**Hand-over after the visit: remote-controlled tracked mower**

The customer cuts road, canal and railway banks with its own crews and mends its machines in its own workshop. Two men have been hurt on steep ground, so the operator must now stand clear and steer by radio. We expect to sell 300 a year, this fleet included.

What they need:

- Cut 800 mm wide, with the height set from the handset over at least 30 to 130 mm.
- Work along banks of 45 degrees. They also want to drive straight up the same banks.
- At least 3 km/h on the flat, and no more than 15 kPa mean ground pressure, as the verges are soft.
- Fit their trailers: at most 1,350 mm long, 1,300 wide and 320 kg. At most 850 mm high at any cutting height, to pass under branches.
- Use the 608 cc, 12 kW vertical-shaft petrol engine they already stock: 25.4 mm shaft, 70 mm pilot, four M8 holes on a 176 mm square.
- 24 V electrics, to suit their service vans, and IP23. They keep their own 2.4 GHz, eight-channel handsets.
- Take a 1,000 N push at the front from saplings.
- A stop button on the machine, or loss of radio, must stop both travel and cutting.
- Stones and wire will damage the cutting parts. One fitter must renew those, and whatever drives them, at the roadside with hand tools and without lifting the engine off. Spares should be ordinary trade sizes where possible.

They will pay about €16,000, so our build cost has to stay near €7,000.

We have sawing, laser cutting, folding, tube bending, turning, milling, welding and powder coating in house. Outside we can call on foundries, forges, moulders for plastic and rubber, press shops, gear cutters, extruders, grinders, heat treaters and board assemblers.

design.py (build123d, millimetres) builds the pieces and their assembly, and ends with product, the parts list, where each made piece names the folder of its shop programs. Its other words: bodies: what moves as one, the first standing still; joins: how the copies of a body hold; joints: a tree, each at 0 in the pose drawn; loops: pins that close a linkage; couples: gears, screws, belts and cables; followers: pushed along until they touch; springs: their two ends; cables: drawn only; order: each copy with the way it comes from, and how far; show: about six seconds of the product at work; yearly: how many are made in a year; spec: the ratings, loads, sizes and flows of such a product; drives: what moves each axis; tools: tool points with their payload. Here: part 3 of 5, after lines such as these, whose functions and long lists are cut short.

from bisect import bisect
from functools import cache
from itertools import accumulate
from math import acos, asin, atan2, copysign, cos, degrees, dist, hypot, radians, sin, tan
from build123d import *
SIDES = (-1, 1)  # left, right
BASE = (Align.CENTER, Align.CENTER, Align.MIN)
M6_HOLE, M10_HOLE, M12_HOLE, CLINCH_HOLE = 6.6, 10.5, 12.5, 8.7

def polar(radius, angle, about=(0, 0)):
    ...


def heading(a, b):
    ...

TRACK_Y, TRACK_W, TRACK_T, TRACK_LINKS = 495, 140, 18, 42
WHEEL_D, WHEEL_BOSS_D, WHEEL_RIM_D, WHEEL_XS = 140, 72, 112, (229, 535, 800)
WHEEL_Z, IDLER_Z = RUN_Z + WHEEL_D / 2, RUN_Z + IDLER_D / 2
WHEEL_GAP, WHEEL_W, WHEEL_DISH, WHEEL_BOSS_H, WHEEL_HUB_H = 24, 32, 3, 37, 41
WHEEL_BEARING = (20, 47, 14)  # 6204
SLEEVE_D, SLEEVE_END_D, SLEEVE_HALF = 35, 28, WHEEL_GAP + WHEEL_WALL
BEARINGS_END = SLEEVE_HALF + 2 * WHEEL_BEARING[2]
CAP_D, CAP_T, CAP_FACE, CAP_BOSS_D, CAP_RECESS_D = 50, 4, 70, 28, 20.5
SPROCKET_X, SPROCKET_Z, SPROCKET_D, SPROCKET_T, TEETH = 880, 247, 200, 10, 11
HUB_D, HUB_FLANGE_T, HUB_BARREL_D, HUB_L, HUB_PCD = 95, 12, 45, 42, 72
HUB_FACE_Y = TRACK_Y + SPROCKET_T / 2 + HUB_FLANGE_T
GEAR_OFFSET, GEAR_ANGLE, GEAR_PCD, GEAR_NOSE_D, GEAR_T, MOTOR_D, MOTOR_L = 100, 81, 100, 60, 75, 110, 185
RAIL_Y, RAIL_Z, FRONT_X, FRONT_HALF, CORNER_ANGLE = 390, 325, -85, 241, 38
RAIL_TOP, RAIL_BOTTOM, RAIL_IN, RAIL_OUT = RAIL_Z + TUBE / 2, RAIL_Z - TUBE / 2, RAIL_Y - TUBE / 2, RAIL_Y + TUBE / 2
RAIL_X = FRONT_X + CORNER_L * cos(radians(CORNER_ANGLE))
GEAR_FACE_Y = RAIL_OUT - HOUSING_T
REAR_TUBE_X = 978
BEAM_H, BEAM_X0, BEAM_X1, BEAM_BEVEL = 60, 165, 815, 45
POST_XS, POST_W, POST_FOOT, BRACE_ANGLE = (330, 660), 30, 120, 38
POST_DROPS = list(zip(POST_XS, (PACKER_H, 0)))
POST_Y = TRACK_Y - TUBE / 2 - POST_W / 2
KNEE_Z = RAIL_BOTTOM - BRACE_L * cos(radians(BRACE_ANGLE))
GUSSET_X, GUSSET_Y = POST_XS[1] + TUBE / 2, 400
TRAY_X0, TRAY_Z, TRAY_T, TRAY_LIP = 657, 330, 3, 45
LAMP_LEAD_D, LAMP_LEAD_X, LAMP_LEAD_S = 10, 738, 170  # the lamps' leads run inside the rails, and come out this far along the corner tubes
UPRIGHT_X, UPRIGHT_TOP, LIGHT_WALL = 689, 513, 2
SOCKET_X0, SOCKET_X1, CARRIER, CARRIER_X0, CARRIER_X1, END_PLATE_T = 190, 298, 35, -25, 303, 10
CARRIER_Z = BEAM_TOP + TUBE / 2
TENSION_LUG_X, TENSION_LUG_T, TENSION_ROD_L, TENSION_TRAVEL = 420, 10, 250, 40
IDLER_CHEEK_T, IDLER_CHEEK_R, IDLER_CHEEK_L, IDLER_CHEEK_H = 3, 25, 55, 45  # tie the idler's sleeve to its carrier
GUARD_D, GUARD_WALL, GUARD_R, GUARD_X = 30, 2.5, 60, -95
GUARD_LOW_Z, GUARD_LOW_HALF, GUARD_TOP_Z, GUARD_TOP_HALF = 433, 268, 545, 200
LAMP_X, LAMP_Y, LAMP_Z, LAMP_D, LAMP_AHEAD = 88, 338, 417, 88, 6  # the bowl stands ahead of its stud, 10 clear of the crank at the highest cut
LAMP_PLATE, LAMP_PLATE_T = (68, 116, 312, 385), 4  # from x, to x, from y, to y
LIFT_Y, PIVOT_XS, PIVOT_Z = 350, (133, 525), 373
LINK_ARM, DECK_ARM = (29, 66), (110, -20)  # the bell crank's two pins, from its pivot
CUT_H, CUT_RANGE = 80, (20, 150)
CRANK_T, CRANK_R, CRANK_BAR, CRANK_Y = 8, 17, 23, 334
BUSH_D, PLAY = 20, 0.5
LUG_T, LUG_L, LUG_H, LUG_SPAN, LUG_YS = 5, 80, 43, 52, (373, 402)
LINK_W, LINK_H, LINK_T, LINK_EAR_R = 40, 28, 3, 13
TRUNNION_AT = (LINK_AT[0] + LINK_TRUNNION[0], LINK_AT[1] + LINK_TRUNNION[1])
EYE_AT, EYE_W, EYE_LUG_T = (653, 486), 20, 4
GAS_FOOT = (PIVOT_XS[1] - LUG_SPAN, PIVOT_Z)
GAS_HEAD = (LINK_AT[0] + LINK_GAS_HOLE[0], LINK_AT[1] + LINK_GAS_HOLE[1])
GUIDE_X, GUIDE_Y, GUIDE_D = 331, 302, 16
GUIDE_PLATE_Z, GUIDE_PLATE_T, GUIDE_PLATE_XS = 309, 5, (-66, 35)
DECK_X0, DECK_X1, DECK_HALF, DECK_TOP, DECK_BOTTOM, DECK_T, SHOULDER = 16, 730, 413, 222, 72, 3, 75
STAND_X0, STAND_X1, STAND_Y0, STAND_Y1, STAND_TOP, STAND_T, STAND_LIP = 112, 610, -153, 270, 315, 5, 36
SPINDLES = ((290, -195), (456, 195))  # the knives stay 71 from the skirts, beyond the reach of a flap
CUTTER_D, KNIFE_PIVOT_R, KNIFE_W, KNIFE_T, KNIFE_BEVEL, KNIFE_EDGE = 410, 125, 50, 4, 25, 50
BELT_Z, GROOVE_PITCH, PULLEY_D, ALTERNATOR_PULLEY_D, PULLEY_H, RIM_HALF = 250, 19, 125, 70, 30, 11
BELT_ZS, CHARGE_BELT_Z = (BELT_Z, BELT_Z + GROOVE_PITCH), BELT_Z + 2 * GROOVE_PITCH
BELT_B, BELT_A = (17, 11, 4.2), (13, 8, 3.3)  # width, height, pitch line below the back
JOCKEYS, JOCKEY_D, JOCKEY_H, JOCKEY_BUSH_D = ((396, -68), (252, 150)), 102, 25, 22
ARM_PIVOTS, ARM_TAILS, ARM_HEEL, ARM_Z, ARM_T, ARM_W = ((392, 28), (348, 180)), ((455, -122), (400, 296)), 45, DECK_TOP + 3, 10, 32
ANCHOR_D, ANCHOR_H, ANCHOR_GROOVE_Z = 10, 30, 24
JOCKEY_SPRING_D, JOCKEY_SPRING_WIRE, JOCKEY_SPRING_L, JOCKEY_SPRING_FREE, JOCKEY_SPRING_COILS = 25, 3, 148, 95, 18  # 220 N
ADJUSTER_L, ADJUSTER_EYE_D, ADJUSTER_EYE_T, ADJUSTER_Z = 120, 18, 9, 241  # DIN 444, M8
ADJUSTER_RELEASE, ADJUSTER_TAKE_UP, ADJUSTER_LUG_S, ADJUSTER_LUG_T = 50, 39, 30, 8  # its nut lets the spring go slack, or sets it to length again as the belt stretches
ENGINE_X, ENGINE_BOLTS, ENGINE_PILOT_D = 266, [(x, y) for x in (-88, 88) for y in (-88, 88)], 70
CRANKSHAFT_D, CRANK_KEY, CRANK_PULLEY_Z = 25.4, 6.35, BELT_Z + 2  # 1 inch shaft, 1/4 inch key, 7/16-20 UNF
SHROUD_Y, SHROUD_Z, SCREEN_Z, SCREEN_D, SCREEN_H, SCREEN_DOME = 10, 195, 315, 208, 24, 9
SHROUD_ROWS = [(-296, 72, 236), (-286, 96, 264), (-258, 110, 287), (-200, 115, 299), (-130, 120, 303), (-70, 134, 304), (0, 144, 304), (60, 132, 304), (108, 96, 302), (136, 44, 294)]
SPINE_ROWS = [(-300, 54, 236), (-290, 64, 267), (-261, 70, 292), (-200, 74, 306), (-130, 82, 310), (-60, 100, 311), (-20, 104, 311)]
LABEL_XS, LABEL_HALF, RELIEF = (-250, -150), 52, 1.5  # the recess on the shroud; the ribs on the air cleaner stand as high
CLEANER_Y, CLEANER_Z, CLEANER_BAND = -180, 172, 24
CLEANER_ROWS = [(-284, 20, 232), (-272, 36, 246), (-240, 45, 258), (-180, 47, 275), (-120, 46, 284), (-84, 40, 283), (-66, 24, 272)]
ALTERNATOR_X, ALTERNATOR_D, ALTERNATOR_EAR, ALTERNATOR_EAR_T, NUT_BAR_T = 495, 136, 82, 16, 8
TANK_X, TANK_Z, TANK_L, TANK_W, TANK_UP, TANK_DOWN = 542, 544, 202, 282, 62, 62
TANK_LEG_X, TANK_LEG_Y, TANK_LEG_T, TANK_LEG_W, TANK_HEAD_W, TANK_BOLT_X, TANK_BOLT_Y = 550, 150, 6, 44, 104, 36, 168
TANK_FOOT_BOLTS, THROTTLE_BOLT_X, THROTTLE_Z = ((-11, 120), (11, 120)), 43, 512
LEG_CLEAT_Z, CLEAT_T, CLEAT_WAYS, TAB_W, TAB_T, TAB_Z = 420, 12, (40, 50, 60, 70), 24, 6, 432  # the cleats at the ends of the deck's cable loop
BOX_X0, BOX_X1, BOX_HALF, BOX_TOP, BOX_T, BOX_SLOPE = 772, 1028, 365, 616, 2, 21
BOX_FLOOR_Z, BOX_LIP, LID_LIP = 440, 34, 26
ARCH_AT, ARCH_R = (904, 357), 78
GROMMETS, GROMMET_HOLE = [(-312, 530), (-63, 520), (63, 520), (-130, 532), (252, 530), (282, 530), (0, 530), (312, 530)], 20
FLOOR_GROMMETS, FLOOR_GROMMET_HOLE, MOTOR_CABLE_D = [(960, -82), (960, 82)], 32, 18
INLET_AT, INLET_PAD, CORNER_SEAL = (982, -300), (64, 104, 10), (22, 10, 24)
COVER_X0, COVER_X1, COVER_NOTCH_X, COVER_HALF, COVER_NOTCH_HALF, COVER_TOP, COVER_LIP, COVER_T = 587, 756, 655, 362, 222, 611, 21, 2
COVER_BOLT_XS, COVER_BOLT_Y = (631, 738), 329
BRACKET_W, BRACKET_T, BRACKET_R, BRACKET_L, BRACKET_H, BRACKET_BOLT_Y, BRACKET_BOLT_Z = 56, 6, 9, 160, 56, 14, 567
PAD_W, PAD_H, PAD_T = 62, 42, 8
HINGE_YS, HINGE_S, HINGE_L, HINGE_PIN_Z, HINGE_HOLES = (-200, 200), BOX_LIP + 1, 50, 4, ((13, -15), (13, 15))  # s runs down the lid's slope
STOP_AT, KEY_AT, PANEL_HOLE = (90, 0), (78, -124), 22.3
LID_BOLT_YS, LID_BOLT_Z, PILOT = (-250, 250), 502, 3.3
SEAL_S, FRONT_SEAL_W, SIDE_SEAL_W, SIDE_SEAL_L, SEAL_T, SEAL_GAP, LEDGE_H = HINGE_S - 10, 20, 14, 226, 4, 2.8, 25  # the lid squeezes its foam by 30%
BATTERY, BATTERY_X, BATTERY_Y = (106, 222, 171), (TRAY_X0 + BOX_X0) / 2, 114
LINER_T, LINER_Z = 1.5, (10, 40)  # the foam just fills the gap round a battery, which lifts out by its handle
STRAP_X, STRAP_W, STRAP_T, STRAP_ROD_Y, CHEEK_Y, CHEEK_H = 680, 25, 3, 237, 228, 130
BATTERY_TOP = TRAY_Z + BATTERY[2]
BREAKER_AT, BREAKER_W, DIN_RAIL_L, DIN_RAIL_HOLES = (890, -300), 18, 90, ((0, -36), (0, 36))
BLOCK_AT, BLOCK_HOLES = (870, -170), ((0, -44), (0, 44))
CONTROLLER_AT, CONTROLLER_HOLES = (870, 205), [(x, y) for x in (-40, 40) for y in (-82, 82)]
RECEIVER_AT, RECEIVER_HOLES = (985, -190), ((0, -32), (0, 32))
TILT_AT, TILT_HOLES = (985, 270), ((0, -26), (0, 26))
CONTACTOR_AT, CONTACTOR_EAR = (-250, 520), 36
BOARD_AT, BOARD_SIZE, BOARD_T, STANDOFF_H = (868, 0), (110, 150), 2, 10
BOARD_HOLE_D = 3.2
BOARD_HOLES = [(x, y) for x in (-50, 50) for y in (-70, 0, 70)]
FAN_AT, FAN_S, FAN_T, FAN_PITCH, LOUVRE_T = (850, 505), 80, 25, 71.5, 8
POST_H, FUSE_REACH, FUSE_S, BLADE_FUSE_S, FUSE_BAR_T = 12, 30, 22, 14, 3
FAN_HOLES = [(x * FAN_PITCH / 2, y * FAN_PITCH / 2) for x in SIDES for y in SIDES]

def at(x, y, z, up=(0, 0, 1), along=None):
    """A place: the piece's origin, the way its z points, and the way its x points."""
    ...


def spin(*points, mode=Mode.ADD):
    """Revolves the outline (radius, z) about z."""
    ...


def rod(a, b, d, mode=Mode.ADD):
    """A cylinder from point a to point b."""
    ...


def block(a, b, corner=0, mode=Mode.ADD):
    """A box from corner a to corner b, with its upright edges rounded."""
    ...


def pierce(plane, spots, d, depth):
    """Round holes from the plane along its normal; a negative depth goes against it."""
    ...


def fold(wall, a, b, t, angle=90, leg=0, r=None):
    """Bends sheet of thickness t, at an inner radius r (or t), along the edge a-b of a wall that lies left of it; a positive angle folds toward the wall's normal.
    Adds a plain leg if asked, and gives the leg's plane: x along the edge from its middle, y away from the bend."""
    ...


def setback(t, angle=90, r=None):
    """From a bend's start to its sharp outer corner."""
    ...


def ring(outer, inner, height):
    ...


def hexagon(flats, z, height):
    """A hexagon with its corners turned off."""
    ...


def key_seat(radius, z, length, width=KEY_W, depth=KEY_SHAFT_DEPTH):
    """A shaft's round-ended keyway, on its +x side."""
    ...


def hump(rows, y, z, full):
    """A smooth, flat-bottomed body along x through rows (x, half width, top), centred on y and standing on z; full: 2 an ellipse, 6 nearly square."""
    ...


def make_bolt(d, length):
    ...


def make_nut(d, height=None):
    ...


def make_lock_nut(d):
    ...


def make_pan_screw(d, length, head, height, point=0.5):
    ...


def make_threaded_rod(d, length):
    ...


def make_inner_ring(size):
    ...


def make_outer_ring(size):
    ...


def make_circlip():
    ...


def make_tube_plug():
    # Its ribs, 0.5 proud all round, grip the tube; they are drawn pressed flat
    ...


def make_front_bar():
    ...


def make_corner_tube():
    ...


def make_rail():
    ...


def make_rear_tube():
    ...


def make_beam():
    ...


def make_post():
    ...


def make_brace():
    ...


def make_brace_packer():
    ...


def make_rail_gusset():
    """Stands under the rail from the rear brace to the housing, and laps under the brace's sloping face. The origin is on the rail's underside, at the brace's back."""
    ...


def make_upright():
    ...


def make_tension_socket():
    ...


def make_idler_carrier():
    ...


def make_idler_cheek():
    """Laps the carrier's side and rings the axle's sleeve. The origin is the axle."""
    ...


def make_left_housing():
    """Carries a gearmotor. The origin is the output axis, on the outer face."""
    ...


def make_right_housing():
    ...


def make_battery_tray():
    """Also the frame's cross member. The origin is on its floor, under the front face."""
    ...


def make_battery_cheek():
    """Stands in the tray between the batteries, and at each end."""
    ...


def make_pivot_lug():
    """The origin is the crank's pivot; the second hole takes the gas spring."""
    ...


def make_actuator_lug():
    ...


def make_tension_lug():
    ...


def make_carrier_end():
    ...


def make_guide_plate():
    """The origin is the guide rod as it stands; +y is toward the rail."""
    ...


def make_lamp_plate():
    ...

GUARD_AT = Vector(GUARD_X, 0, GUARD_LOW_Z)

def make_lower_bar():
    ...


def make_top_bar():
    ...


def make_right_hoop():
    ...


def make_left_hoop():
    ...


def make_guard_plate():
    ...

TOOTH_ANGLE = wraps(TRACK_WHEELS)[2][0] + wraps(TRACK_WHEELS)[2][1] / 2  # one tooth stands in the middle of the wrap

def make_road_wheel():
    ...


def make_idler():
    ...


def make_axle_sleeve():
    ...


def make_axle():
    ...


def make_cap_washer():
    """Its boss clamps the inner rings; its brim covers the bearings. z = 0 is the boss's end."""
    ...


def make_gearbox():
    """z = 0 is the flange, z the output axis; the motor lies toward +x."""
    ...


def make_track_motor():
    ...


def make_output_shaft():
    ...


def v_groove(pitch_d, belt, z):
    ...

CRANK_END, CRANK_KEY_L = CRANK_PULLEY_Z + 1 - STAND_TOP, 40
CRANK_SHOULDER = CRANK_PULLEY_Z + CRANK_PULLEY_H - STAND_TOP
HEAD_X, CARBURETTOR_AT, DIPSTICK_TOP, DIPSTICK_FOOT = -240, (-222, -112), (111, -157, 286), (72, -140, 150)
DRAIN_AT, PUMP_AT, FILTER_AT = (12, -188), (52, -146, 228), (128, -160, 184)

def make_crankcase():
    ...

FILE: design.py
@cache
def make_crankshaft():
    with BuildPart() as shaft:
        spin((0, CRANK_END), (CRANKSHAFT_D / 2 - 1, CRANK_END), (CRANKSHAFT_D / 2 - 0.01, CRANK_END + 1), (CRANKSHAFT_D / 2 - 0.01, CRANK_SHOULDER), (17.5, CRANK_SHOULDER), (17.5, 144.9), (0, 144.9))
        key_seat(CRANKSHAFT_D / 2, (CRANK_END + CRANK_SHOULDER) / 2, CRANK_KEY_L, CRANK_KEY, CRANK_KEY / 2)
        pierce(Plane.XY.offset(CRANK_END), [(0, 0)], 11.11, 30)
    return shaft.part


@cache
def make_shroud():
    with BuildPart() as spine:
        body = hump(SPINE_ROWS, 0, SHROUD_Z + 4, 9)
        add(body)
        with BuildPart(mode=Mode.SUBTRACT):  # the label's recess
            block((LABEL_XS[0], -LABEL_HALF, 260), (LABEL_XS[1], LABEL_HALF, SCREEN_Z), 8)
            add(Pos(0, 0, -RELIEF) * body, mode=Mode.SUBTRACT)
        with Locations((-280, 0, 290)), GridLocations(0, 17, 1, 6):  # grooves down the nose
            Box(50, 1.5, 100, mode=Mode.SUBTRACT)
    with BuildPart() as shroud:
        add(hump(SHROUD_ROWS, SHROUD_Y, SHROUD_Z, 5))
        add(spine.part)
        spin((0, 270), (124, 270), (121, 305), (114, 312), (111, SCREEN_Z), (0, SCREEN_Z))
        with Locations((108, -96, SHROUD_Z)):  # the hood over the starter's pinion
            Cylinder(40, 70, align=BASE)
            with Locations((0, 0, 70)):
                Sphere(39.9)
    return shroud.part


@cache
def make_fan_screen():
    r, top = SCREEN_D / 2, SCREEN_Z + SCREEN_H
    with BuildSketch() as slots:
        for k in range(7):
            Circle(r - 8 - 11 * k)
            Circle(r - 14 - 11 * k, mode=Mode.SUBTRACT)
        with PolarLocations(0, 6, angular_range=180):
            Rectangle(SCREEN_D, 3, mode=Mode.SUBTRACT)
    with BuildPart() as screen:
        spin((0, SCREEN_Z), (r + 3, SCREEN_Z), (r + 3, SCREEN_Z + 3), (r, SCREEN_Z + 3), (r, top - 4), (r - 4, top), (20, top + SCREEN_DOME), (0, top + SCREEN_DOME))
        extrude(Pos(0, 0, top - 8) * slots.sketch, 20, mode=Mode.SUBTRACT)
        with Locations((0, 0, SCREEN_Z + 6)), PolarLocations(r, 60):
            Box(10, 5, SCREEN_H - 11, align=BASE, mode=Mode.SUBTRACT)
        with Locations((0, 0, SCREEN_Z)), PolarLocations(r, 3, 105):  # its screw bosses
            Cylinder(7, SCREEN_H - 3, align=BASE)
    return screen.part


@cache
def make_air_cleaner():
    x0, x1, band = CLEANER_ROWS[0][0], CLEANER_ROWS[-1][0], CLEANER_Z + CLEANER_BAND
    with BuildPart() as cleaner:
        block((x0 - 4, CLEANER_Y - 51, CLEANER_Z), (x1 + 4, CLEANER_Y + 51, band), 36)
        chamfer(cleaner.edges().group_by(Axis.Z)[0], 6)
        lid = hump(CLEANER_ROWS, CLEANER_Y, band - 2, 4.5)
        add(lid)
        with BuildPart():  # ribs along the lid
            with Locations((-168, CLEANER_Y, 270)), GridLocations(0, 11, 1, 5):
                Box(124, 3, 60)
            add(Pos(0, 0, RELIEF) * lid, mode=Mode.INTERSECT)
        with Locations((x0 + 30, CLEANER_Y, band)):  # the lid's thumb screw
            Cylinder(17, 74, align=BASE)
            with Locations((0, 0, 74)):
                Cylinder(14, 6, align=BASE)
                Box(26, 9, 15, align=BASE)
        block((CARBURETTOR_AT[0] - 20, -170, 130), (CARBURETTOR_AT[0] + 20, -136, CLEANER_Z), 8)
    return cleaner.part


@cache
def make_valve_cover():
    with BuildPart() as cover:
        with BuildSketch(Plane.YZ.offset(HEAD_X)), Locations((0, 118)):
            RectangleRounded(112, 124, 16)
        extrude(amount=-6)
        with BuildSketch(Plane.YZ.offset(HEAD_X - 6)), Locations((0, 118)):
            RectangleRounded(96, 108, 16)
        extrude(amount=-34, taper=5)
        fillet(cover.faces().sort_by(Axis.X)[0].edges(), 8)
    return cover.part


@cache
def make_carburettor():
    x, y = CARBURETTOR_AT
    with BuildPart() as carburettor:
        rod((x, y, 62), (x, y, 100), 50)
        fillet(carburettor.edges().group_by(Axis.Z)[0], 8)
        rod((x, y, 100), (x, y, 106), 56)
        rod((x, y, 44), (x, y, 62), 18)
        block((x - 17, -136, 106), (x + 17, -80, 160), 5)
        rod((x - 6, -80, 140), (x - 6, -62, 140), 18)
        rod((x - 30, y + 12, 122), (x, y + 12, 122), 12)
        rod((x, y, 160), (x, y, 172), 10)
    return carburettor.part


@cache
def make_starter():
    with BuildPart() as starter:
        rod((122, -112, 96), (122, -112, 150), 40)
        rod((122, -112, 150), (122, -112, SHROUD_Z), 44)
        rod((122, -112, 86), (122, -112, 96), 8)
    return starter.part


@cache
def make_oil_pipes():
    """The filler tube, the drain hose with its clamp, and the fuel pump with its hose."""
    x, y = DRAIN_AT
    with BuildPart() as pipes:
        with BuildLine(mode=Mode.PRIVATE) as hose:
            FilletPolyline((x, -165, 84), (x, -165, 110), (x, y, 190), (x - 4, y, 312), radius=50)
        with BuildSketch(Plane((x, -165, 84))):
            Circle(9.5)
        sweep(path=hose.wire())
        rod((x, y, 190), (x, y, 202), 26)
        rod((x - 3.6, y, 296), (x - 3.9, y, 306), 23)  # the hose clip under the plug
        block((x, y - 2, 188), (x + 34, y + 2, 204))
        rod((x + 24, y, 196), (x + 24, -140, 190), 9)
        rod((x + 24, -143, 190), Vector(PUMP_AT) + Vector(0, -4, 0), 9)
        rod(PUMP_AT, Vector(PUMP_AT) + Vector(0, -22, 0), 50)
        rod((DIPSTICK_FOOT[0], DIPSTICK_FOOT[1], DIPSTICK_FOOT[2] - 8), DIPSTICK_TOP, 24)
        rod(Vector(PUMP_AT) + Vector(10, -16, -10), Vector(FILTER_AT) + Vector(-14, 0, 0), 12)
        add([make_crankcase(), make_shroud(), make_filler_cap(), make_fuel_filter()], mode=Mode.SUBTRACT)
    return pipes.part


@cache
def make_filler_cap():
    way = (Vector(DIPSTICK_TOP) - Vector(DIPSTICK_FOOT)).normalized()
    with BuildPart() as cap:
        with BuildSketch(Plane(Vector(DIPSTICK_TOP) - way * 4, z_dir=way)):
            Circle(24)
            with PolarLocations(25.5, 16):
                Circle(3, mode=Mode.SUBTRACT)
        extrude(amount=20)
        rod(Vector(DIPSTICK_TOP) + way * 16, Vector(DIPSTICK_TOP) + way * 20, 40)
    return cap.part


@cache
def make_drain_plug():
    x, y = DRAIN_AT[0] - 4, DRAIN_AT[1]
    with BuildPart() as plug:
        rod((x, y, 312.4), (x, y, 326), 20)
        with BuildSketch(Plane((x, y, 326))):
            RegularPolygon(13, 6)
        extrude(amount=14)
    return plug.part


@cache
def make_fuel_filter():
    centre = Vector(FILTER_AT)
    with BuildPart() as strainer:
        rod(centre - Vector(9, 0, 0), centre + Vector(9, 0, 0), 42)
        fillet(strainer.edges().filter_by(GeomType.CIRCLE), 4)
        rod(centre - Vector(20, 0, 0), centre + Vector(22, 0, 0), 9)
    return strainer.part


@cache
def make_silencer():
    """On the right of the cylinder, in its wire guard."""
    x0, x1, y, z = -252, -70, 180, 98
    with BuildPart() as silencer:
        block((x0, y - 42, z - 56), (x1, y + 42, z + 56))
        fillet(silencer.edges(), 22)
        rod((-228, 62, 128), (-228, y, 128), 22)
        with BuildLine(mode=Mode.PRIVATE) as tail:  # it blows out to the right, over the lift and clear of frame, tank and cables at every cut
            FilletPolyline((x1 - 32, y, z), (x1 - 32, y, z + 124), (x1 - 32, y + 76, z + 124), radius=30)
        with BuildSketch(Plane((x1 - 32, y, z))):
            Circle(12)
        sweep(path=tail.wire())
        rod((x1 - 32, y + 40, z + 124), (x1 - 32, y + 76, z + 124), 21, Mode.SUBTRACT)
        for x in range(x0 + 10, x1, 40):
            with BuildSketch(Plane.YZ.offset(x)), Locations((y, z)):
                RectangleRounded(116, 176, 26)
                RectangleRounded(110, 170, 23, mode=Mode.SUBTRACT)
            extrude(amount=3)
        for v, w in ((56, -50), (56, 0), (56, 50), (20, 86), (-20, 86), (0, -86)):
            rod((x0 - 14, y + v, z + w), (x1, y + v, z + w), 4.5)
        for x in (x0 + 51.5, x1 - 50.5):
            rod((x, y + 10, z), (x, y + 10, z + 86), 6)
    return silencer.part


@cache
def make_alternator_case():
    r = ALTERNATOR_D / 2
    with BuildPart() as case:
        spin((0, 0), (r - 8, 0), (r - 2, 10), (r - 2, 48), (r, 48), (r, 108), (r - 10, 120), (26, 122), (24, 130), (0, 130))
        with BuildSketch():
            SlotCenterToCenter(2 * ALTERNATOR_EAR, 26, rotation=90)
        extrude(amount=ALTERNATOR_EAR_T)
        with Locations((0, 0, 20)), PolarLocations(r, 4, 45):
            Cylinder(7, 84, align=BASE)
        with Locations((0, 0, 24)), PolarLocations(r, 16, 11):
            Box(14, 7, 18, align=BASE, mode=Mode.SUBTRACT)
        block((-56, -72, 30), (-30, -50, 62), 6)  # output terminal
        rod((-43, -63, 62), (-43, -63, 80), 12)
        pierce(Plane.XY, [(0, s * ALTERNATOR_EAR) for s in SIDES], 8.5, ALTERNATOR_EAR_T)
        pierce(Plane.XY, [(0, 0)], 17.1, 110)
    return case.part


@cache
def make_alternator_rotor():
    z = CHARGE_BELT_Z - STAND_TOP
    with BuildPart() as rotor:
        rod((0, 0, z - 10), (0, 0, z + 10), ALTERNATOR_PULLEY_D + 2 * BELT_A[2])
        v_groove(ALTERNATOR_PULLEY_D, BELT_A, z)
        rod((0, 0, z), (0, 0, 109.9), 17)
        add(hexagon(22, z - 17, 8))
    return rotor.part


TANK_BOLT_SPOTS = [(TANK_LEG_X + u * TANK_BOLT_X, s * TANK_BOLT_Y) for s in SIDES for u in SIDES]
TANK_SEAM, TANK_TAP = 3, (-50, -95)

@cache
def make_tank():
    """Two drawn shells, seam welded. z = 0 is under the seam."""
    with BuildPart() as tank:
        for z, height in ((TANK_SEAM, TANK_UP - TANK_SEAM), (0, -TANK_DOWN)):
            with BuildSketch(Plane.XY.offset(z)):
                RectangleRounded(TANK_L, TANK_W, 34)
            extrude(amount=height, taper=4)
            fillet(tank.faces().sort_by(Axis.Z)[-1 if height > 0 else 0].edges(), 18)
        with BuildSketch():
            RectangleRounded(TANK_L + 14, TANK_W + 14, 41)
            with Locations(*[(TANK_LEG_X - TANK_X, s * (TANK_BOLT_Y - 9)) for s in SIDES]):
                RectangleRounded(2 * TANK_BOLT_X + 24, 42, 10)
        extrude(amount=TANK_SEAM)
        pierce(Plane.XY, [(x - TANK_X, y) for x, y in TANK_BOLT_SPOTS], 6.6, TANK_SEAM)
        spin((0, TANK_UP - 4), (48, TANK_UP - 4), (56, TANK_UP), (0, TANK_UP), mode=Mode.SUBTRACT)
        with BuildSketch(Plane.XY.offset(TANK_UP)), Locations((-TANK_L / 2, TANK_W / 2 - 20)):  # the step in its front corner
            RectangleRounded(80, 220, 30)
        extrude(amount=-7, taper=45, mode=Mode.SUBTRACT)
        rod((0, 0, TANK_UP - 4), (0, 0, TANK_UP + 4), 56)
        rod((*TANK_TAP, -TANK_DOWN + 2), (*TANK_TAP, -TANK_DOWN - 16), 14)
    return tank.part


@cache
def make_tank_cap():
    with BuildPart() as cap:
        with BuildSketch(Plane.XY.offset(TANK_UP + 4)):
            Circle(40)
            with PolarLocations(48, 8):
                Circle(12, mode=Mode.SUBTRACT)
        extrude(amount=17)
        spin((0, TANK_UP + 21), (33, TANK_UP + 21), (28, TANK_UP + 25), (0, TANK_UP + 26))
    return cap.part


@cache
def make_fuel_gauge():
    with BuildPart() as gauge:
        block((-26, 92, TANK_UP), (52, 116, TANK_UP + 7), 5)
        block((-10, 98, TANK_UP + 5), (36, 110, TANK_UP + 7), 3, Mode.SUBTRACT)
    return gauge.part


THROTTLE_PIVOT = (-18, 6)


@cache
def make_throttle_case():
    """z = 0 is its back, y is up."""
    with BuildPart() as case:
        block((-THROTTLE_BOLT_X - 9, -14, 0), (THROTTLE_BOLT_X + 9, 14, 2), 4)
        block((-34, -16, 0), (34, 20, 44), 3)
        block((-32, -16, 2), (32, 18, 42), mode=Mode.SUBTRACT)
        block((-32, 18, 33), (8, 20, 39), mode=Mode.SUBTRACT)  # the lever's gate
        pierce(Plane.XY.offset(42), [(8, 4), (22, -4), (-4, -6)], 9, 2)
        rod((*THROTTLE_PIVOT, 2), (*THROTTLE_PIVOT, 48), 6)
        pierce(Plane.XY, [(s * THROTTLE_BOLT_X, 0) for s in SIDES], 6.6, 2)
    return case.part


@cache
def make_throttle_lever():
    x, y = THROTTLE_PIVOT
    with BuildPart() as lever:
        block((x - 5, y - 12, 34.5), (x + 5, 72, 37.5), 2)
        pierce(Plane.XY, [THROTTLE_PIVOT], 6.1, 40)
    return lever.part


@cache
def make_throttle_knob():
    with BuildPart() as knob:
        with BuildSketch(Plane((THROTTLE_PIVOT[0], 72, 36))) as outline:
            with BuildLine():
                Polyline((0, 37), (0, 0), (6, 0), (7, 8))
                Spline((7, 8), (19, 15), (22, 24), (14, 34), (0, 37))
            make_face()
        revolve(axis=Axis((THROTTLE_PIVOT[0], 0, 36), (0, 1, 0)))
    return knob.part


LAMP_RISE = LAMP_Z - RAIL_TOP - LAMP_PLATE_T


@cache
def make_lamp_body():
    """The origin is over its stud, level with the middle of the bowl; it shines along z, and its foot lies toward -y."""
    r = LAMP_D / 2
    with BuildPart() as lamp:
        spin(*[(x, z + LAMP_AHEAD) for x, z in ((0, -10), (14, -10), (r - 4, -2), (r, 3), (r, 11), (r - 3, 11), (r - 3, 8), (0, 8))])
        block((-7, -LAMP_RISE + 10, -6), (7, -r + 8, 10))
        rod((-7, -LAMP_RISE + 15, 0), (7, -LAMP_RISE + 15, 0), 6, Mode.SUBTRACT)
    return lamp.part


@cache
def make_lamp_lens():
    r = LAMP_D / 2 - 3
    with BuildPart() as lens:
        spin((0, 8), (r, 8), (r, 13), (r - 4, 16), (0, 17))
        with Locations((0, 0, 30)), PolarLocations(20, 4, 45):
            Sphere(19, mode=Mode.SUBTRACT)
    return lens.part


@cache
def make_lamp_foot():
    with BuildPart() as foot:
        block((-10, -LAMP_RISE, -11), (10, -LAMP_RISE + 20, 11), 2)
        block((-7, -LAMP_RISE + 10, -11), (7, 0, 11), mode=Mode.SUBTRACT)
        rod((0, -LAMP_RISE, 0), (0, -LAMP_RISE - 14, 0), 8)
        rod((-10, -LAMP_RISE + 15, 0), (10, -LAMP_RISE + 15, 0), 6)  # the tilt bolt, with its head and nut
        for s in SIDES:
            add(at(10 * s, -LAMP_RISE + 15, 0, (s, 0, 0)) * hexagon(8, 0, 4))
    return foot.part


# ---------------------------------------------------------------- box and cover; their origin is on the floor, under the box's front face

SLOPE = Plane((0, 0, BOX_TOP), x_dir=(cos(radians(BOX_SLOPE)), 0, -sin(radians(BOX_SLOPE))), z_dir=(sin(radians(BOX_SLOPE)), 0, cos(radians(BOX_SLOPE))))
BOX_L = BOX_X1 - BOX_X0
BRACKET_SPOTS = [(s * COVER_BOLT_Y + u * BRACKET_BOLT_Y, BRACKET_BOLT_Z) for s in SIDES for u in SIDES]
CONTACTOR_SPOTS = [(CONTACTOR_AT[0] + s * CONTACTOR_EAR, CONTACTOR_AT[1]) for s in SIDES]
FAN_SPOTS = [(FAN_AT[0] + u, FAN_AT[1] + v) for u, v in FAN_HOLES]
FLOOR_SCREWS = [(x + u, y + v, rise) for (x, y), holes, rise in ((BREAKER_AT, DIN_RAIL_HOLES, 1), (BLOCK_AT, BLOCK_HOLES, 4), (CONTROLLER_AT, CONTROLLER_HOLES, 4), (RECEIVER_AT, RECEIVER_HOLES, 3), (TILT_AT, TILT_HOLES, 3)) for u, v in holes]
BOARD_SPOTS = [(BOARD_AT[0] + u, BOARD_AT[1] + v) for u, v in BOARD_HOLES]


def hinge_spots(way):
    return [(HINGE_S + way * s, y + v) for y in HINGE_YS for s, v in HINGE_HOLES]


def under_lid(x):
    return BOX_TOP - x * tan(radians(BOX_SLOPE))


@cache
def make_box_shell():
    t, back = BOX_T, setback(BOX_T)
    half, top, clear = BOX_HALF - back, BOX_TOP - setback(t, 90 + BOX_SLOPE), round(under_lid(BOX_LIP) - 2 * t)  # the sides' bends end under the lip
    with BuildPart() as shell:
        block((0, -half, RAIL_TOP), (t, half, top))
        fold(Plane.YZ, (half - 1, top), (1 - half, top), t, 90 + BOX_SLOPE, BOX_LIP - setback(t, 90 + BOX_SLOPE))
        fold(Plane.YZ, (half, RAIL_TOP), (half, clear), t)
        fold(Plane.YZ, (-half, clear), (-half, RAIL_TOP), t)
        with BuildSketch(Plane.XZ.offset(BOX_HALF - t), Plane.XZ.offset(-BOX_HALF)):
            Polygon((back, RAIL_TOP), (BOX_L, RAIL_TOP), (BOX_L, under_lid(BOX_L)), (back, under_lid(back)), align=None)
            with Locations((ARCH_AT[0] - BOX_X0, ARCH_AT[1])):
                Circle(ARCH_R, mode=Mode.SUBTRACT)
        extrude(amount=t)
        right = Plane.XZ.offset(-BOX_HALF)
        with BuildSketch(right), Locations((FAN_AT[0] - BOX_X0, FAN_AT[1])), PolarLocations(24, 12):  # the fan's outlet
            SlotOverall(26, 5)
        extrude(amount=t, mode=Mode.SUBTRACT)
        pierce(right, [(x - BOX_X0, z) for x, z in FAN_SPOTS], 4.5, t)
        pierce(Plane.YZ, GROMMETS, GROMMET_HOLE, t)
        pierce(Plane.YZ, BRACKET_SPOTS, 9, t)
        pierce(Plane.YZ, CONTACTOR_SPOTS, 5.5, t)
        pierce(SLOPE, hinge_spots(-1), PILOT, -t)
    return shell.part


@cache
def make_box_floor():
    t, back, floor = BOX_T, setback(BOX_T), Plane.XY.offset(BOX_FLOOR_Z)
    half, here = BOX_HALF - t, lambda spots: [(p[0] - BOX_X0, p[1]) for p in spots]
    with BuildPart() as pan:
        with BuildSketch(floor) as outline:
            Polygon((t, -half), (BOX_L - back, -half), (BOX_L - back, half), (t, half), align=None)
            chamfer(outline.vertices().group_by(Axis.X)[0], 3)
            with Locations(*here([INLET_AT])), GridLocations(0, 12, 1, 8):  # air inlet
                SlotOverall(50, 5, mode=Mode.SUBTRACT)
        extrude(amount=t)
        fold(floor, (BOX_L - back, -half), (BOX_L - back, half), t, 90, under_lid(BOX_L) - 4 - BOX_FLOOR_Z - back)
        pierce(floor, here(FLOOR_SCREWS), PILOT, t)
        pierce(floor, here(BOARD_SPOTS), 3.4, t)
        pierce(floor, here(FLOOR_GROMMETS), FLOOR_GROMMET_HOLE, t)
        pierce(Plane.YZ.offset(BOX_L), [(y, LID_BOLT_Z) for y in LID_BOLT_YS], CLINCH_HOLE, -t)
    return pan.part


@cache
def make_rear_plate():
    """Shields the gearmotors, under the box's floor."""
    with BuildPart() as plate:
        with BuildSketch() as outline:
            Rectangle(2 * (BOX_HALF - BOX_T), BOX_FLOOR_Z - RAIL_TOP, align=(Align.CENTER, Align.MIN))
            fillet(outline.vertices(), 3)
        extrude(amount=BOX_T)
    return plate.part


@cache
def make_box_lid():
    t, angle, under = BOX_T, 90 - BOX_SLOPE, SLOPE.offset(-BOX_T)
    half, end = BOX_HALF - t - 1, (BOX_L + t) / cos(radians(BOX_SLOPE)) - setback(t, angle)
    with BuildPart() as lid:
        with BuildSketch(under), Locations((HINGE_S + 1, 0)):
            Rectangle(end - HINGE_S - 1, 2 * half, align=(Align.MIN, Align.CENTER))
        extrude(amount=t)
        fold(under, (end, -half), (end, half), t, -angle, LID_LIP)
        pierce(under, hinge_spots(1), PILOT, t)
        with BuildSketch(under), Locations(STOP_AT, KEY_AT):  # IEC 60947-5-1, D22 with its keyway
            Circle(PANEL_HOLE / 2)
            Rectangle(12.95, 3.2, align=(Align.MIN, Align.CENTER))
        extrude(amount=t, mode=Mode.SUBTRACT)
        pierce(Plane.YZ.offset(BOX_L), [(y, LID_BOLT_Z) for y in LID_BOLT_YS], 7.5, t)
    return lid.part


@cache
def make_front_ledge():
    """Carries the seal under the hinge line. z = 0 is its top, x = 0 its front."""
    t, back, half = BOX_T, setback(BOX_T), BOX_HALF - BOX_T
    with BuildPart() as ledge:
        block((back, -half, -t), (FRONT_SEAL_W, half, 0))
        fold(Plane.XY.offset(-t), (back, half), (back, -half), t, -90, LEDGE_H - back)
    return ledge.part


@cache
def make_side_ledge():
    with BuildPart() as ledge:
        block((0, -SIDE_SEAL_W / 2, -BOX_T), (SIDE_SEAL_L, SIDE_SEAL_W / 2, 0))
    return ledge.part


@cache
def make_seal(along, across):
    with BuildPart() as seal:
        block((0, -across / 2, 0), (along, across / 2, SEAL_T))
    return seal.part


@cache
def make_inlet_filter():
    with BuildPart() as pad:
        Box(*INLET_PAD, align=BASE)
    return pad.part


@cache
def make_corner_seal():
    """Closes the bend relief in a top corner of the box from inside, as far as the front ledge."""
    (x0, top0), (x1, top1) = [(x, under_lid(x) - BOX_T / cos(radians(BOX_SLOPE))) for x in (BOX_T, CORNER_SEAL[0])]
    with BuildPart() as seal:
        with BuildSketch(Plane.XZ) as outline:
            Polygon((x0, BOX_TOP - CORNER_SEAL[2]), (x1 - 5, BOX_TOP - CORNER_SEAL[2]), (x1, top1), (x0, top0), align=None)
            fillet(outline.vertices().sort_by(Axis.Y)[-1], BOX_T)
        extrude(amount=CORNER_SEAL[1] / 2, both=True)
        block((x0, -CORNER_SEAL[1] / 2, 0), (2 * x1, CORNER_SEAL[1] / 2, BOX_TOP), BOX_T, Mode.INTERSECT)
    return seal.part


@cache
def make_bracket_pad():
    """Welded inside the box's corner, it takes a cover bracket's bolts and their moment."""
    with BuildPart() as pad:
        block((-PAD_W / 2, -PAD_H / 2, 0), (PAD_W / 2, PAD_H / 2, PAD_T), 4)
        pierce(Plane.XY, [(s * BRACKET_BOLT_Y, 0) for s in SIDES], 8, PAD_T)  # M8
    return pad.part


@cache
def make_top_cover():
    """z = 0 is its top."""
    t, back, top = COVER_T, setback(COVER_T), Plane.XY.offset(-COVER_T)
    x0, x1, notch, half = COVER_X0 - BOX_X0 + back, COVER_X1 - BOX_X0, COVER_NOTCH_X - BOX_X0, COVER_HALF - back
    with BuildPart() as cover:
        with BuildSketch(top) as outline:
            Polygon((x0, -half), (x1, -half), (x1, half), (x0, half), (x0, COVER_NOTCH_HALF), (notch, COVER_NOTCH_HALF), (notch, -COVER_NOTCH_HALF), (x0, -COVER_NOTCH_HALF), align=None)
            fillet(outline.vertices().group_by(Axis.X)[1], 8)
            with Locations(*[(x - BOX_X0, s * COVER_BOLT_Y) for x in COVER_BOLT_XS for s in SIDES]):
                SlotOverall(18, 7, mode=Mode.SUBTRACT)
        extrude(amount=t)
        for a, b in (((x0 + 1, -half), (x1, -half)), ((x1, half), (x0 + 1, half)), ((x0, half - 1), (x0, COVER_NOTCH_HALF)), ((x0, -COVER_NOTCH_HALF), (x0, 1 - half))):
            fold(top, a, b, t, -90, COVER_LIP - back)
    return cover.part


@cache
def make_cover_bracket():
    """The origin is the corner between its top and its back."""
    t, back, top = BRACKET_T, setback(BRACKET_T, r=BRACKET_R), Plane.XY.offset(-BRACKET_T)
    with BuildPart() as bracket:
        with BuildSketch(top) as outline:
            with Locations((-back, 0)):
                Rectangle(BRACKET_L - back, BRACKET_W, align=(Align.MAX, Align.CENTER))
            fillet(outline.vertices().group_by(Axis.X)[0], 10)
        extrude(amount=t)
        fold(top, (-back, -BRACKET_W / 2), (-back, BRACKET_W / 2), t, -90, BRACKET_H - back, BRACKET_R)
        pierce(top, [(x - BOX_X0, 0) for x in COVER_BOLT_XS], 6, t)  # M6
        pierce(Plane.YZ, [(s * BRACKET_BOLT_Y, BRACKET_BOLT_Z - COVER_TOP + COVER_T) for s in SIDES], 9, -t)
    return bracket.part


@cache
def make_battery_strap():
    with BuildPart() as strap:
        with BuildSketch():
            SlotCenterToCenter(2 * STRAP_ROD_Y, STRAP_W, rotation=90)
            with Locations(*[(0, s * STRAP_ROD_Y) for s in SIDES]):
                Circle(3.3, mode=Mode.SUBTRACT)
        extrude(amount=STRAP_T)
    return strap.part


@cache
def make_relay_board():
    with BuildPart() as board:
        with BuildSketch():
            Rectangle(*BOARD_SIZE)
            with Locations(*BOARD_HOLES):
                Circle(BOARD_HOLE_D / 2, mode=Mode.SUBTRACT)
        extrude(amount=BOARD_T)
    return board.part


# ---------------------------------------------------------------- bought electrics


@cache
def make_hinge_leaf(way):
    pitch = HINGE_L / 3
    with BuildPart() as leaf:
        block((min(way * 4, way * 20), -HINGE_L / 2, 0), (max(way * 4, way * 20), HINGE_L / 2, 1.5))
        for y in ((-pitch, pitch) if way < 0 else (0,)):
            block((min(0, way * 4), y - pitch / 2 + 0.1, 0), (max(0, way * 4), y + pitch / 2 - 0.1, 1.5))
            rod((0, y - pitch / 2 + 0.1, HINGE_PIN_Z), (0, y + pitch / 2 - 0.1, HINGE_PIN_Z), 2 * HINGE_PIN_Z)
        rod((0, -HINGE_L / 2, HINGE_PIN_Z), (0, HINGE_L / 2, HINGE_PIN_Z), 3 if way < 0 else 3.1, Mode.ADD if way < 0 else Mode.SUBTRACT)
        pierce(Plane.XY, [(way * s, v) for s, v in HINGE_HOLES], 4.5, 1.5)
    return leaf.part


@cache
def make_switch_body(collar, height, bore):
    """The body of a 22 mm panel switch; z = 0 is the panel's face."""
    with BuildPart() as body:
        spin((0, -14), (11, -14), (11, 0), (collar / 2, 0), (collar / 2, 2), (14.5, 2.5), (14, height), (0, height))
        block((10, -1.5, -BOX_T), (12.7, 1.5, 0))
        pierce(Plane.XY.offset(height), [(0, 0)], bore + 0.2, -14)
    return body.part


@cache
def make_switch_nut():
    with BuildPart() as nut:
        add(ring(29, 22, 6))
        with PolarLocations(14.5, 12):
            Hole(1.4)
    return nut.part


@cache
def make_contact_block():
    with BuildPart() as contacts:
        block((-15, -15, -20), (15, 15, -14), 2)
        block((-10, -19, -45), (10, 19, -20))
        pierce(Plane.XY.offset(-45), [(x, y) for x in (-5, 5) for y in (-14, 14)], 6, 3)
    return contacts.part


@cache
def make_stop_head():
    with BuildPart() as head:
        spin((0, 1), (9, 1), (9, 14), (14, 14), (20, 22), (20, 26), (16, 29), (0, 30))
    return head.part


@cache
def make_key_barrel():
    with BuildPart() as barrel:
        rod((0, 0, -7), (0, 0, 9), 19)
        with BuildSketch(Plane.XZ), Locations((0, 17)):
            RectangleRounded(18, 20, 6)
            with Locations((0, 4)):
                Circle(2.5, mode=Mode.SUBTRACT)
        extrude(amount=1.2, both=True)
    return barrel.part


BATTERY_LID, BATTERY_POSTS = 26, ((22, -75), (22, 75))


@cache
def make_battery_case():
    with BuildPart() as case:
        block((-BATTERY[0] / 2, -BATTERY[1] / 2, 0), (BATTERY[0] / 2, BATTERY[1] / 2, BATTERY[2] - BATTERY_LID), 6)
        fillet(case.edges().group_by(Axis.Z)[0], 4)
    return case.part


@cache
def make_battery_top():
    with BuildPart() as top:
        block((-BATTERY[0] / 2, -BATTERY[1] / 2, BATTERY[2] - BATTERY_LID), (BATTERY[0] / 2, BATTERY[1] / 2, BATTERY[2]), 6)
        for x, y in BATTERY_POSTS:
            rod((x, y, BATTERY[2]), (x, y, BATTERY[2] + POST_H), 20)
        pierce(Plane.XY.offset(BATTERY[2]), BATTERY_POSTS, 6, POST_H)  # M6
        block((-12, -55, BATTERY[2]), (8, 55, BATTERY[2] + 10), 3)  # its strap handle, lying flat
        block((-12, -45, BATTERY[2]), (8, 45, BATTERY[2] + 7), mode=Mode.SUBTRACT)
    return top.part


@cache
def make_bay_liner():
    with BuildPart() as liner:
        for grow, mode in ((LINER_T, Mode.ADD), (0, Mode.SUBTRACT)):
            x, y = BATTERY[0] / 2 + grow, BATTERY[1] / 2 + grow
            block((-x, -y, LINER_Z[0]), (x, y, LINER_Z[1]), 6 + grow, mode)
    return liner.part


@cache
def make_din_rail():
    """EN 60715, 35 x 7.5."""
    with BuildPart() as rail:
        with BuildSketch(Plane.XZ):
            half = [(13.5, 0), (13.5, 6.5), (17.5, 6.5), (17.5, 7.5), (12.5, 7.5), (12.5, 1)]
            Polygon(*half, *[(-x, z) for x, z in reversed(half)], align=None)
        extrude(amount=DIN_RAIL_L / 2, both=True)
        pierce(Plane.XY, DIN_RAIL_HOLES, 4.5, 1)
    return rail.part


@cache
def make_breaker():
    with BuildPart() as breaker:
        with BuildSketch(Plane.XZ):
            Polygon((-40, 3), (-16.8, 3), (-16.8, 6.5), (-17.5, 6.5), (-17.5, 7.5), (17.5, 7.5), (17.5, 6.5), (16.8, 6.5), (16.8, 3), (40, 3), (40, 52), (22, 52), (22, 70), (6, 70), (12, 80), (6, 82), (-4, 70), (-22, 70), (-22, 52), (-40, 52), align=None)
        extrude(amount=BREAKER_W / 2 - 0.1, both=True)
        pierce(Plane.XY.offset(52), [(-31, 0), (31, 0)], 7, -6)
    return breaker.part


@cache
def make_terminal_block():
    with BuildPart() as terminals:
        block((-22, -52, 0), (22, 52, 4), 3)
        block((-22, -36, 4), (22, 36, 34), 3)
        pierce(Plane.XY.offset(34), [(x, y) for x in (-10, 10) for y in (-28, -18, -8, 8, 18, 28)], 6, -8)
        pierce(Plane.XY, BLOCK_HOLES, 4.5, 4)
    return terminals.part


@cache
def make_controller():
    with BuildPart() as controller:
        block((-55, -90, 0), (55, 90, 4), 4)
        block((-55, -72, 4), (55, 72, 44), 4)
        block((-32, -50, 44), (32, 50, 54), 3)
        with Locations((0, 0, 44)), GridLocations(88, 24, 2, 5):  # battery and phase studs
            Cylinder(6, 9, align=BASE)
        with Locations((0, 0, 22)), GridLocations(110, 10, 2, 13):  # fins
            Box(10, 5, 30, mode=Mode.SUBTRACT)
        pierce(Plane.XY, CONTROLLER_HOLES, 4.5, 4)
    return controller.part


@cache
def make_receiver():
    with BuildPart() as receiver:
        block((-16, -39, 0), (16, 39, 3), 3)
        block((-16, -25, 3), (16, 25, 20), 3)
        rod((0, -12, 20), (0, -12, 28), 8)
        pierce(Plane.XY, RECEIVER_HOLES, 4.5, 3)
    return receiver.part


@cache
def make_tilt_sensor():
    with BuildPart() as sensor:
        block((-20, -32, 0), (20, 32, 3), 3)
        block((-20, -20, 3), (20, 20, 18), 3)
        pierce(Plane.XY, TILT_HOLES, 4.5, 3)
    return sensor.part


@cache
def make_contactor():
    """z = 0 is its back, y is up."""
    with BuildPart() as contactor:
        block((-CONTACTOR_EAR - 8, -10, 0), (CONTACTOR_EAR + 8, 10, 3), 4)
        block((-26, -28, 0), (26, 24, 46), 3)
        for s in SIDES:
            rod((s * 14, 24, 28), (s * 14, 38, 28), 12)
        pierce(Plane.XY, [(s * CONTACTOR_EAR, 0) for s in SIDES], 5.5, 3)
    return contactor.part


@cache
def make_fan_frame():
    with BuildPart() as frame:
        block((-FAN_S / 2, -FAN_S / 2, 0), (FAN_S / 2, FAN_S / 2, FAN_T), 4)
        Hole(38.2)
        Cylinder(17.5, 3, align=BASE)
        with PolarLocations(0, 2, angular_range=180):
            Box(78, 4, 3, align=BASE)
        pierce(Plane.XY, FAN_HOLES, 4.3, FAN_T)
    return frame.part


@cache
def make_fan_rotor():
    with BuildPart() as rotor:
        rod((0, 0, 3), (0, 0, FAN_T - 2), 35)
        with Locations((0, 0, 13)), PolarLocations(26, 7):
            Box(20, 20, 1.2, rotation=(40, 0, 0))
    return rotor.part


@cache
def make_fan_louvre():
    """z = 0 lies on the box's wall, y is up."""
    with BuildPart() as louvre:
        block((-FAN_S / 2, -FAN_S / 2, -LOUVRE_T), (FAN_S / 2, FAN_S / 2, 0), 4)
        Hole(37)
        with Locations((0, 0, -LOUVRE_T / 2)), GridLocations(0, 7, 1, 9):
            Box(FAN_S - 3, 1.2, 9, rotation=(-45, 0, 0))
        pierce(Plane.XY, FAN_HOLES, 4.3, -LOUVRE_T)
    return louvre.part


@cache
def make_post_fuse(size):
    """Bolts onto a battery's post. The origin is that hole."""
    with BuildPart() as holder:
        block((-FUSE_REACH, -9, 0), (9, 9, FUSE_BAR_T), 4)
        block((-FUSE_REACH - size / 2, -FUSE_S / 2, 0), (size / 2 - FUSE_REACH, FUSE_S / 2, size), 3)
        Hole(M6_HOLE / 2)
    return holder.part


@cache
def make_harness_plug():
    with BuildPart() as plug:
        block((-12, -7, -24), (12, 7, 24), 1.5)
        block((-14, -9, -6), (14, 9, 8), 1.5)
    return plug.part


# ---------------------------------------------------------------- places

UP, DOWN, FORE, AFT = (0, 0, 1), (0, 0, -1), (-1, 0, 0), (1, 0, 0)
SIDEWAYS = (0, -1, 0)  # flat pieces drawn in side view stand this way on both sides


def out(s):
    return (0, s, 0)


def in_side_view(angle):
    return (cos(radians(angle)), 0, sin(radians(angle)))


AXLES = [(x, s * TRACK_Y, z) for s in SIDES for x, z in [(0, IDLER_Z)] + [(x, WHEEL_Z) for x in WHEEL_XS]]
HUBS = [at(*axle, out(s * way)) for k, axle in enumerate(AXLES) for s in [SIDES[k // 4]] for way in (1, -1)]  # outer wheel, then inner
GEARBOXES = [at(SPROCKET_X, s * GEAR_FACE_Y, SPROCKET_Z, out(s), in_side_view(GEAR_ANGLE)) for s in SIDES]
SPROCKET_HUBS = [at(SPROCKET_X, s * HUB_FACE_Y, SPROCKET_Z, out(s), in_side_view(TOOTH_ANGLE)) for s in SIDES]
HUB_BOLTS = [hub * Pos(*polar(HUB_PCD / 2, 45 + 90 * k)) for hub in SPROCKET_HUBS for k in range(4)]
CRANKS = [(s, x) for s in SIDES for x in PIVOT_XS]
PIVOT_PINS = [at(x, s * (LUG_YS[1] + LUG_T), PIVOT_Z, out(s)) for s, x in CRANKS]
LINK_PINS = [at(x + LINK_ARM[0], s * (LIFT_Y + LINK_W / 2), PIVOT_Z + LINK_ARM[1], out(s)) for s, x in CRANKS]
DECK_PINS = [at(x + DECK_ARM[0], s * (CRANK_Y + CRANK_T), PIVOT_Z + DECK_ARM[1], out(s)) for s, x in CRANKS]
ACTUATOR_ANGLE, GAS_ANGLE = heading(EYE_AT, TRUNNION_AT), heading(GAS_FOOT, GAS_HEAD)
ACTUATORS = [at(EYE_AT[0], s * LIFT_Y, EYE_AT[1], in_side_view(ACTUATOR_ANGLE), in_side_view(ACTUATOR_ANGLE - 90)) for s in SIDES]
GAS_SPRINGS = [at(GAS_FOOT[0], s * LIFT_Y, GAS_FOOT[1], SIDEWAYS, in_side_view(GAS_ANGLE)) for s in SIDES]
DECK_ENDS = [at(DECK_X0, 0, 0, FORE, (0, -1, 0)), at(DECK_X1, 0, 0, AFT)]
CUTTERS = [Pos(x, y, 0) for x, y in SPINDLES]
KNIVES = [cutter * Rot(0, 0, turn) * Pos(KNIFE_PIVOT_R, 0, CUT_H) for cutter in CUTTERS for turn in (-90, 90)]
ENGINE, ALTERNATOR, TANK = Pos(ENGINE_X, 0, STAND_TOP), Pos(ALTERNATOR_X, 0, STAND_TOP), Pos(TANK_X, 0, TANK_Z)
THROTTLE = at(TANK_LEG_X, -TANK_LEG_Y, THROTTLE_Z, SIDEWAYS)
LAMPS = [at(LAMP_X, s * LAMP_Y, LAMP_Z, FORE, (0, -1, 0)) for s in SIDES]
BOX = Pos(BOX_X0, 0, 0)
LID = BOX * SLOPE.location
FRONT_LEDGE = LID * Pos(SEAL_S, 0, -BOX_T - SEAL_GAP)
SIDE_LEDGES = [FRONT_LEDGE * Pos(FRONT_SEAL_W, s * (BOX_HALF - BOX_T - SIDE_SEAL_W / 2)) for s in SIDES]
STOP, KEY = LID * Pos(*STOP_AT), LID * Pos(*KEY_AT)
FAN = at(FAN_AT[0], BOX_HALF - BOX_T, FAN_AT[1], SIDEWAYS)
CHARGE_Y, MAIN_Y, CONTROL_Y = [BREAKER_AT[1] + k * BREAKER_W for k in (-1, 0, 1)]
LEAD_HOLES = [[(LAMP_LEAD_X, s * RAIL_Y, RAIL_TOP), (*polar(LAMP_LEAD_S, s * CORNER_ANGLE, (FRONT_X, s * FRONT_HALF)), RAIL_TOP)] for s in SIDES]
PLUG_X, PLUG_Y, PLUG_Z = 738, 358, 404
ARM_HOOKS = [Vector(x + ANCHOR_D / 2 + 0.4, y, ARM_Z + ANCHOR_GROOVE_Z) for x, y in ARM_TAILS]
EYE_HOOKS = [Vector(hook.X + (JOCKEY_SPRING_L**2 - (hook.Z - ADJUSTER_Z) ** 2) ** 0.5, hook.Y, ADJUSTER_Z) for hook in ARM_HOOKS]
ADJUSTERS = [at(hook.X + JOCKEY_SPRING_WIRE / 2, hook.Y, hook.Z, AFT) for hook in EYE_HOOKS]
ADJUSTER_LUGS = [place * Pos(0, 0, ADJUSTER_EYE_D / 2 + ADJUSTER_TAKE_UP) for place in ADJUSTERS]
JOCKEY_PLACES = [Pos(x, y, ARM_Z + ARM_T + k * GROOVE_PITCH) for k, (x, y) in enumerate(JOCKEYS)]
TRUNNIONS = [at(TRUNNION_AT[0], s * LIFT_Y, TRUNNION_AT[1], SIDEWAYS, in_side_view(ACTUATOR_ANGLE)) for s in SIDES]
DECK_CLEAT, FRAME_CLEAT = at(TANK_LEG_X, TANK_LEG_Y, LEG_CLEAT_Z, out(1)), at(TRAY_X0 + TRAY_T, CHEEK_Y + (TRAY_T + TAB_W) / 2, TAB_Z, FORE)
MAIN_FUSE, SOLENOID_FUSE, STARTER_FUSE = [Pos(BATTERY_X + x, s * BATTERY_Y + y, BATTERY_TOP + POST_H) for s in SIDES for x, y in BATTERY_POSTS][:3]
LID_BOLTS = [at(BOX_X1 + BOX_T, y, LID_BOLT_Z, AFT) for y in LID_BOLT_YS]
KEYED = Location((0, 0, 0), (0, 90, 0))  # a key along z, standing out toward +x

if __name__ == "__main__":
    tapping_screw = make_pan_screw(4.2, 13, 8, 3.5, 3.3)
    assembly = Compound(children=[
        at(FRONT_X, -FRONT_HALF, RAIL_Z, UP, (0, 1, 0)) * make_front_bar(),  # Front bar-1
        *[at(FRONT_X, s * FRONT_HALF, RAIL_Z, (0, 0, -s), (*polar(1, s * CORNER_ANGLE), 0)) * make_corner_tube() for s in SIDES],  # Corner tube
        *[at(RAIL_X, s * RAIL_Y, RAIL_Z, (0, 0, -s)) * make_rail() for s in SIDES],  # Rail
        at(SPROCKET_X, -RAIL_OUT, SPROCKET_Z, SIDEWAYS) * make_left_housing(),  # Left housing-1
        at(SPROCKET_X, RAIL_OUT, SPROCKET_Z, SIDEWAYS) * make_right_housing(),  # Right housing-1
        at(REAR_TUBE_X, -GEAR_FACE_Y, RAIL_Z, UP, (0, 1, 0)) * make_rear_tube(),  # Rear tube-1
        Pos(TRAY_X0, 0, TRAY_Z) * make_battery_tray(),  # Battery tray-1
        *[at((TRAY_X0 + BOX_X0) / 2, s * CHEEK_Y, TRAY_Z, SIDEWAYS) * make_battery_cheek() for s in (*SIDES, 0)],  # Battery cheek
        *[at(x, s * RAIL_Y, RAIL_BOTTOM, AFT, DOWN) * make_brace_packer() for s in SIDES for x in POST_XS[:1]],  # Brace packer
        *[at(GUSSET_X, s * GUSSET_Y, RAIL_BOTTOM, SIDEWAYS) * make_rail_gusset() for s in SIDES],  # Rail gusset
        *[at(x, s * POST_Y, KNEE_Z - drop, (s, 0, 0), (0, -s * sin(radians(BRACE_ANGLE)), cos(radians(BRACE_ANGLE)))) * make_brace() for s in SIDES for x, drop in POST_DROPS],  # Brace
        *[at(x, s * POST_Y, POST_FOOT - drop, (s, 0, 0), UP) * make_post() for s in SIDES for x, drop in POST_DROPS],  # Post
        *[Pos(BEAM_X0, s * TRACK_Y, WHEEL_Z + BEAM_H / 2) * make_beam() for s in SIDES],  # Beam
        *[Pos(SOCKET_X0, s * TRACK_Y, CARRIER_Z) * make_tension_socket() for s in SIDES],  # Tension socket
        *[at(TENSION_LUG_X, s * TRACK_Y, CARRIER_Z, AFT) * make_tension_lug() for s in SIDES],  # Tension lug
        *[at(*axle, SIDEWAYS) * make_axle_sleeve() for axle in AXLES],  # Axle sleeve
        *[at(x, s * (y + LUG_T / 2), PIVOT_Z, (0, -way, 0), (way, 0, 0)) * make_pivot_lug() for s in SIDES for x, way in zip(PIVOT_XS, (1, -1)) for y in LUG_YS],  # Pivot lug
        *[at(UPRIGHT_X, s * LIFT_Y, TRAY_Z, AFT, UP) * make_upright() for s in SIDES],  # Upright
        *[Pos(UPRIGHT_X, s * LIFT_Y, UPRIGHT_TOP) * make_tube_plug() for s in SIDES],  # Tube plug
        *[at(EYE_AT[0], s * LIFT_Y + u * (EYE_W / 2 + PLAY + EYE_LUG_T / 2), EYE_AT[1], SIDEWAYS) * make_actuator_lug() for s in SIDES for u in SIDES],  # Actuator lug

        *[at(GUIDE_X, s * GUIDE_Y, GUIDE_PLATE_Z + GUIDE_PLATE_T / 2, (0, 0, s)) * make_guide_plate() for s in SIDES],  # Guide plate
        *[at(LAMP_X, s * LAMP_Y, RAIL_TOP + LAMP_PLATE_T / 2, (0, 0, s)) * make_lamp_plate() for s in SIDES],  # Lamp plate
        Pos(GUARD_AT) * make_left_hoop(),  # Left hoop-1
        Pos(GUARD_AT) * make_right_hoop(),  # Right hoop-1
        Pos(GUARD_AT) * make_lower_bar(),  # Lower bar-1
        Pos(GUARD_AT) * make_top_bar(),  # Top bar-1
        at(GUARD_X - GUARD_D / 2, 0, GUARD_LOW_Z, FORE, (0, -1, 0)) * make_guard_plate(),  # Guard plate-1
        *[lamp * make_lamp_body() for lamp in LAMPS],  # Lamp body
        *[lamp * Pos(0, 0, LAMP_AHEAD) * make_lamp_lens() for lamp in LAMPS],  # Lamp lens
        *[lamp * make_lamp_foot() for lamp in LAMPS],  # Lamp foot
        *[at(LAMP_X, s * LAMP_Y, RAIL_TOP, DOWN) * make_lock_nut(8) for s in SIDES],  # Lamp nut

        *[Pos(CARRIER_X0, s * TRACK_Y, CARRIER_Z) * make_idler_carrier() for s in SIDES],  # Idler carrier
        *[at(0, s * TRACK_Y + u * (CARRIER + IDLER_CHEEK_T) / 2, IDLER_Z, SIDEWAYS) * make_idler_cheek() for s in SIDES for u in SIDES],  # Idler cheek
        *[at(CARRIER_X1, s * TRACK_Y, CARRIER_Z, AFT) * make_carrier_end() for s in SIDES],  # Carrier end
        *[at(CARRIER_X1 + TENSION_ROD_L - 4, s * TRACK_Y, CARRIER_Z, AFT) * make_threaded_rod(16, TENSION_ROD_L) for s in SIDES],  # Tension rod
        *[at(CARRIER_X1 + END_PLATE_T, s * TRACK_Y, CARRIER_Z, AFT) * make_nut(16, 8) for s in SIDES],  # Rod lock nut
        *[at(x, s * TRACK_Y, CARRIER_Z, way) * make_nut(16) for s in SIDES for x, way in ((TENSION_LUG_X, FORE), (TENSION_LUG_X + TENSION_LUG_T, AFT))],  # Tension nut
        *[at(*axle, SIDEWAYS) * make_axle() for axle in AXLES],  # Axle
        *[hub * Pos(0, 0, WHEEL_GAP) * make_idler() for k, hub in enumerate(HUBS) if k % 8 < 2],  # Idler
        *[hub * Pos(0, 0, WHEEL_GAP) * make_road_wheel() for k, hub in enumerate(HUBS) if k % 8 >= 2],  # Road wheel
        *[hub * Pos(0, 0, SLEEVE_HALF + k * WHEEL_BEARING[2]) * make_inner_ring(WHEEL_BEARING) for hub in HUBS for k in range(2)],  # Wheel bearing inner
        *[hub * Pos(0, 0, SLEEVE_HALF + k * WHEEL_BEARING[2]) * make_outer_ring(WHEEL_BEARING) for hub in HUBS for k in range(2)],  # Wheel bearing outer
        *[hub * Pos(0, 0, BEARINGS_END + 0.05) * make_circlip() for hub in HUBS],  # Circlip
        *[hub * Pos(0, 0, BEARINGS_END) * make_cap_washer() for hub in HUBS],  # Cap washer
        *[hub * Pos(0, 0, CAP_FACE) * make_bolt(10, 20) for hub in HUBS],  # Axle bolt
        *[place * make_gearbox() for place in GEARBOXES],  # Gearbox
        *[place * make_track_motor() for place in GEARBOXES],  # Track motor
        *[hub * Pos(0, 0, GEAR_FACE_Y - HUB_FACE_Y) * make_output_shaft() for hub in SPROCKET_HUBS],  # Output shaft
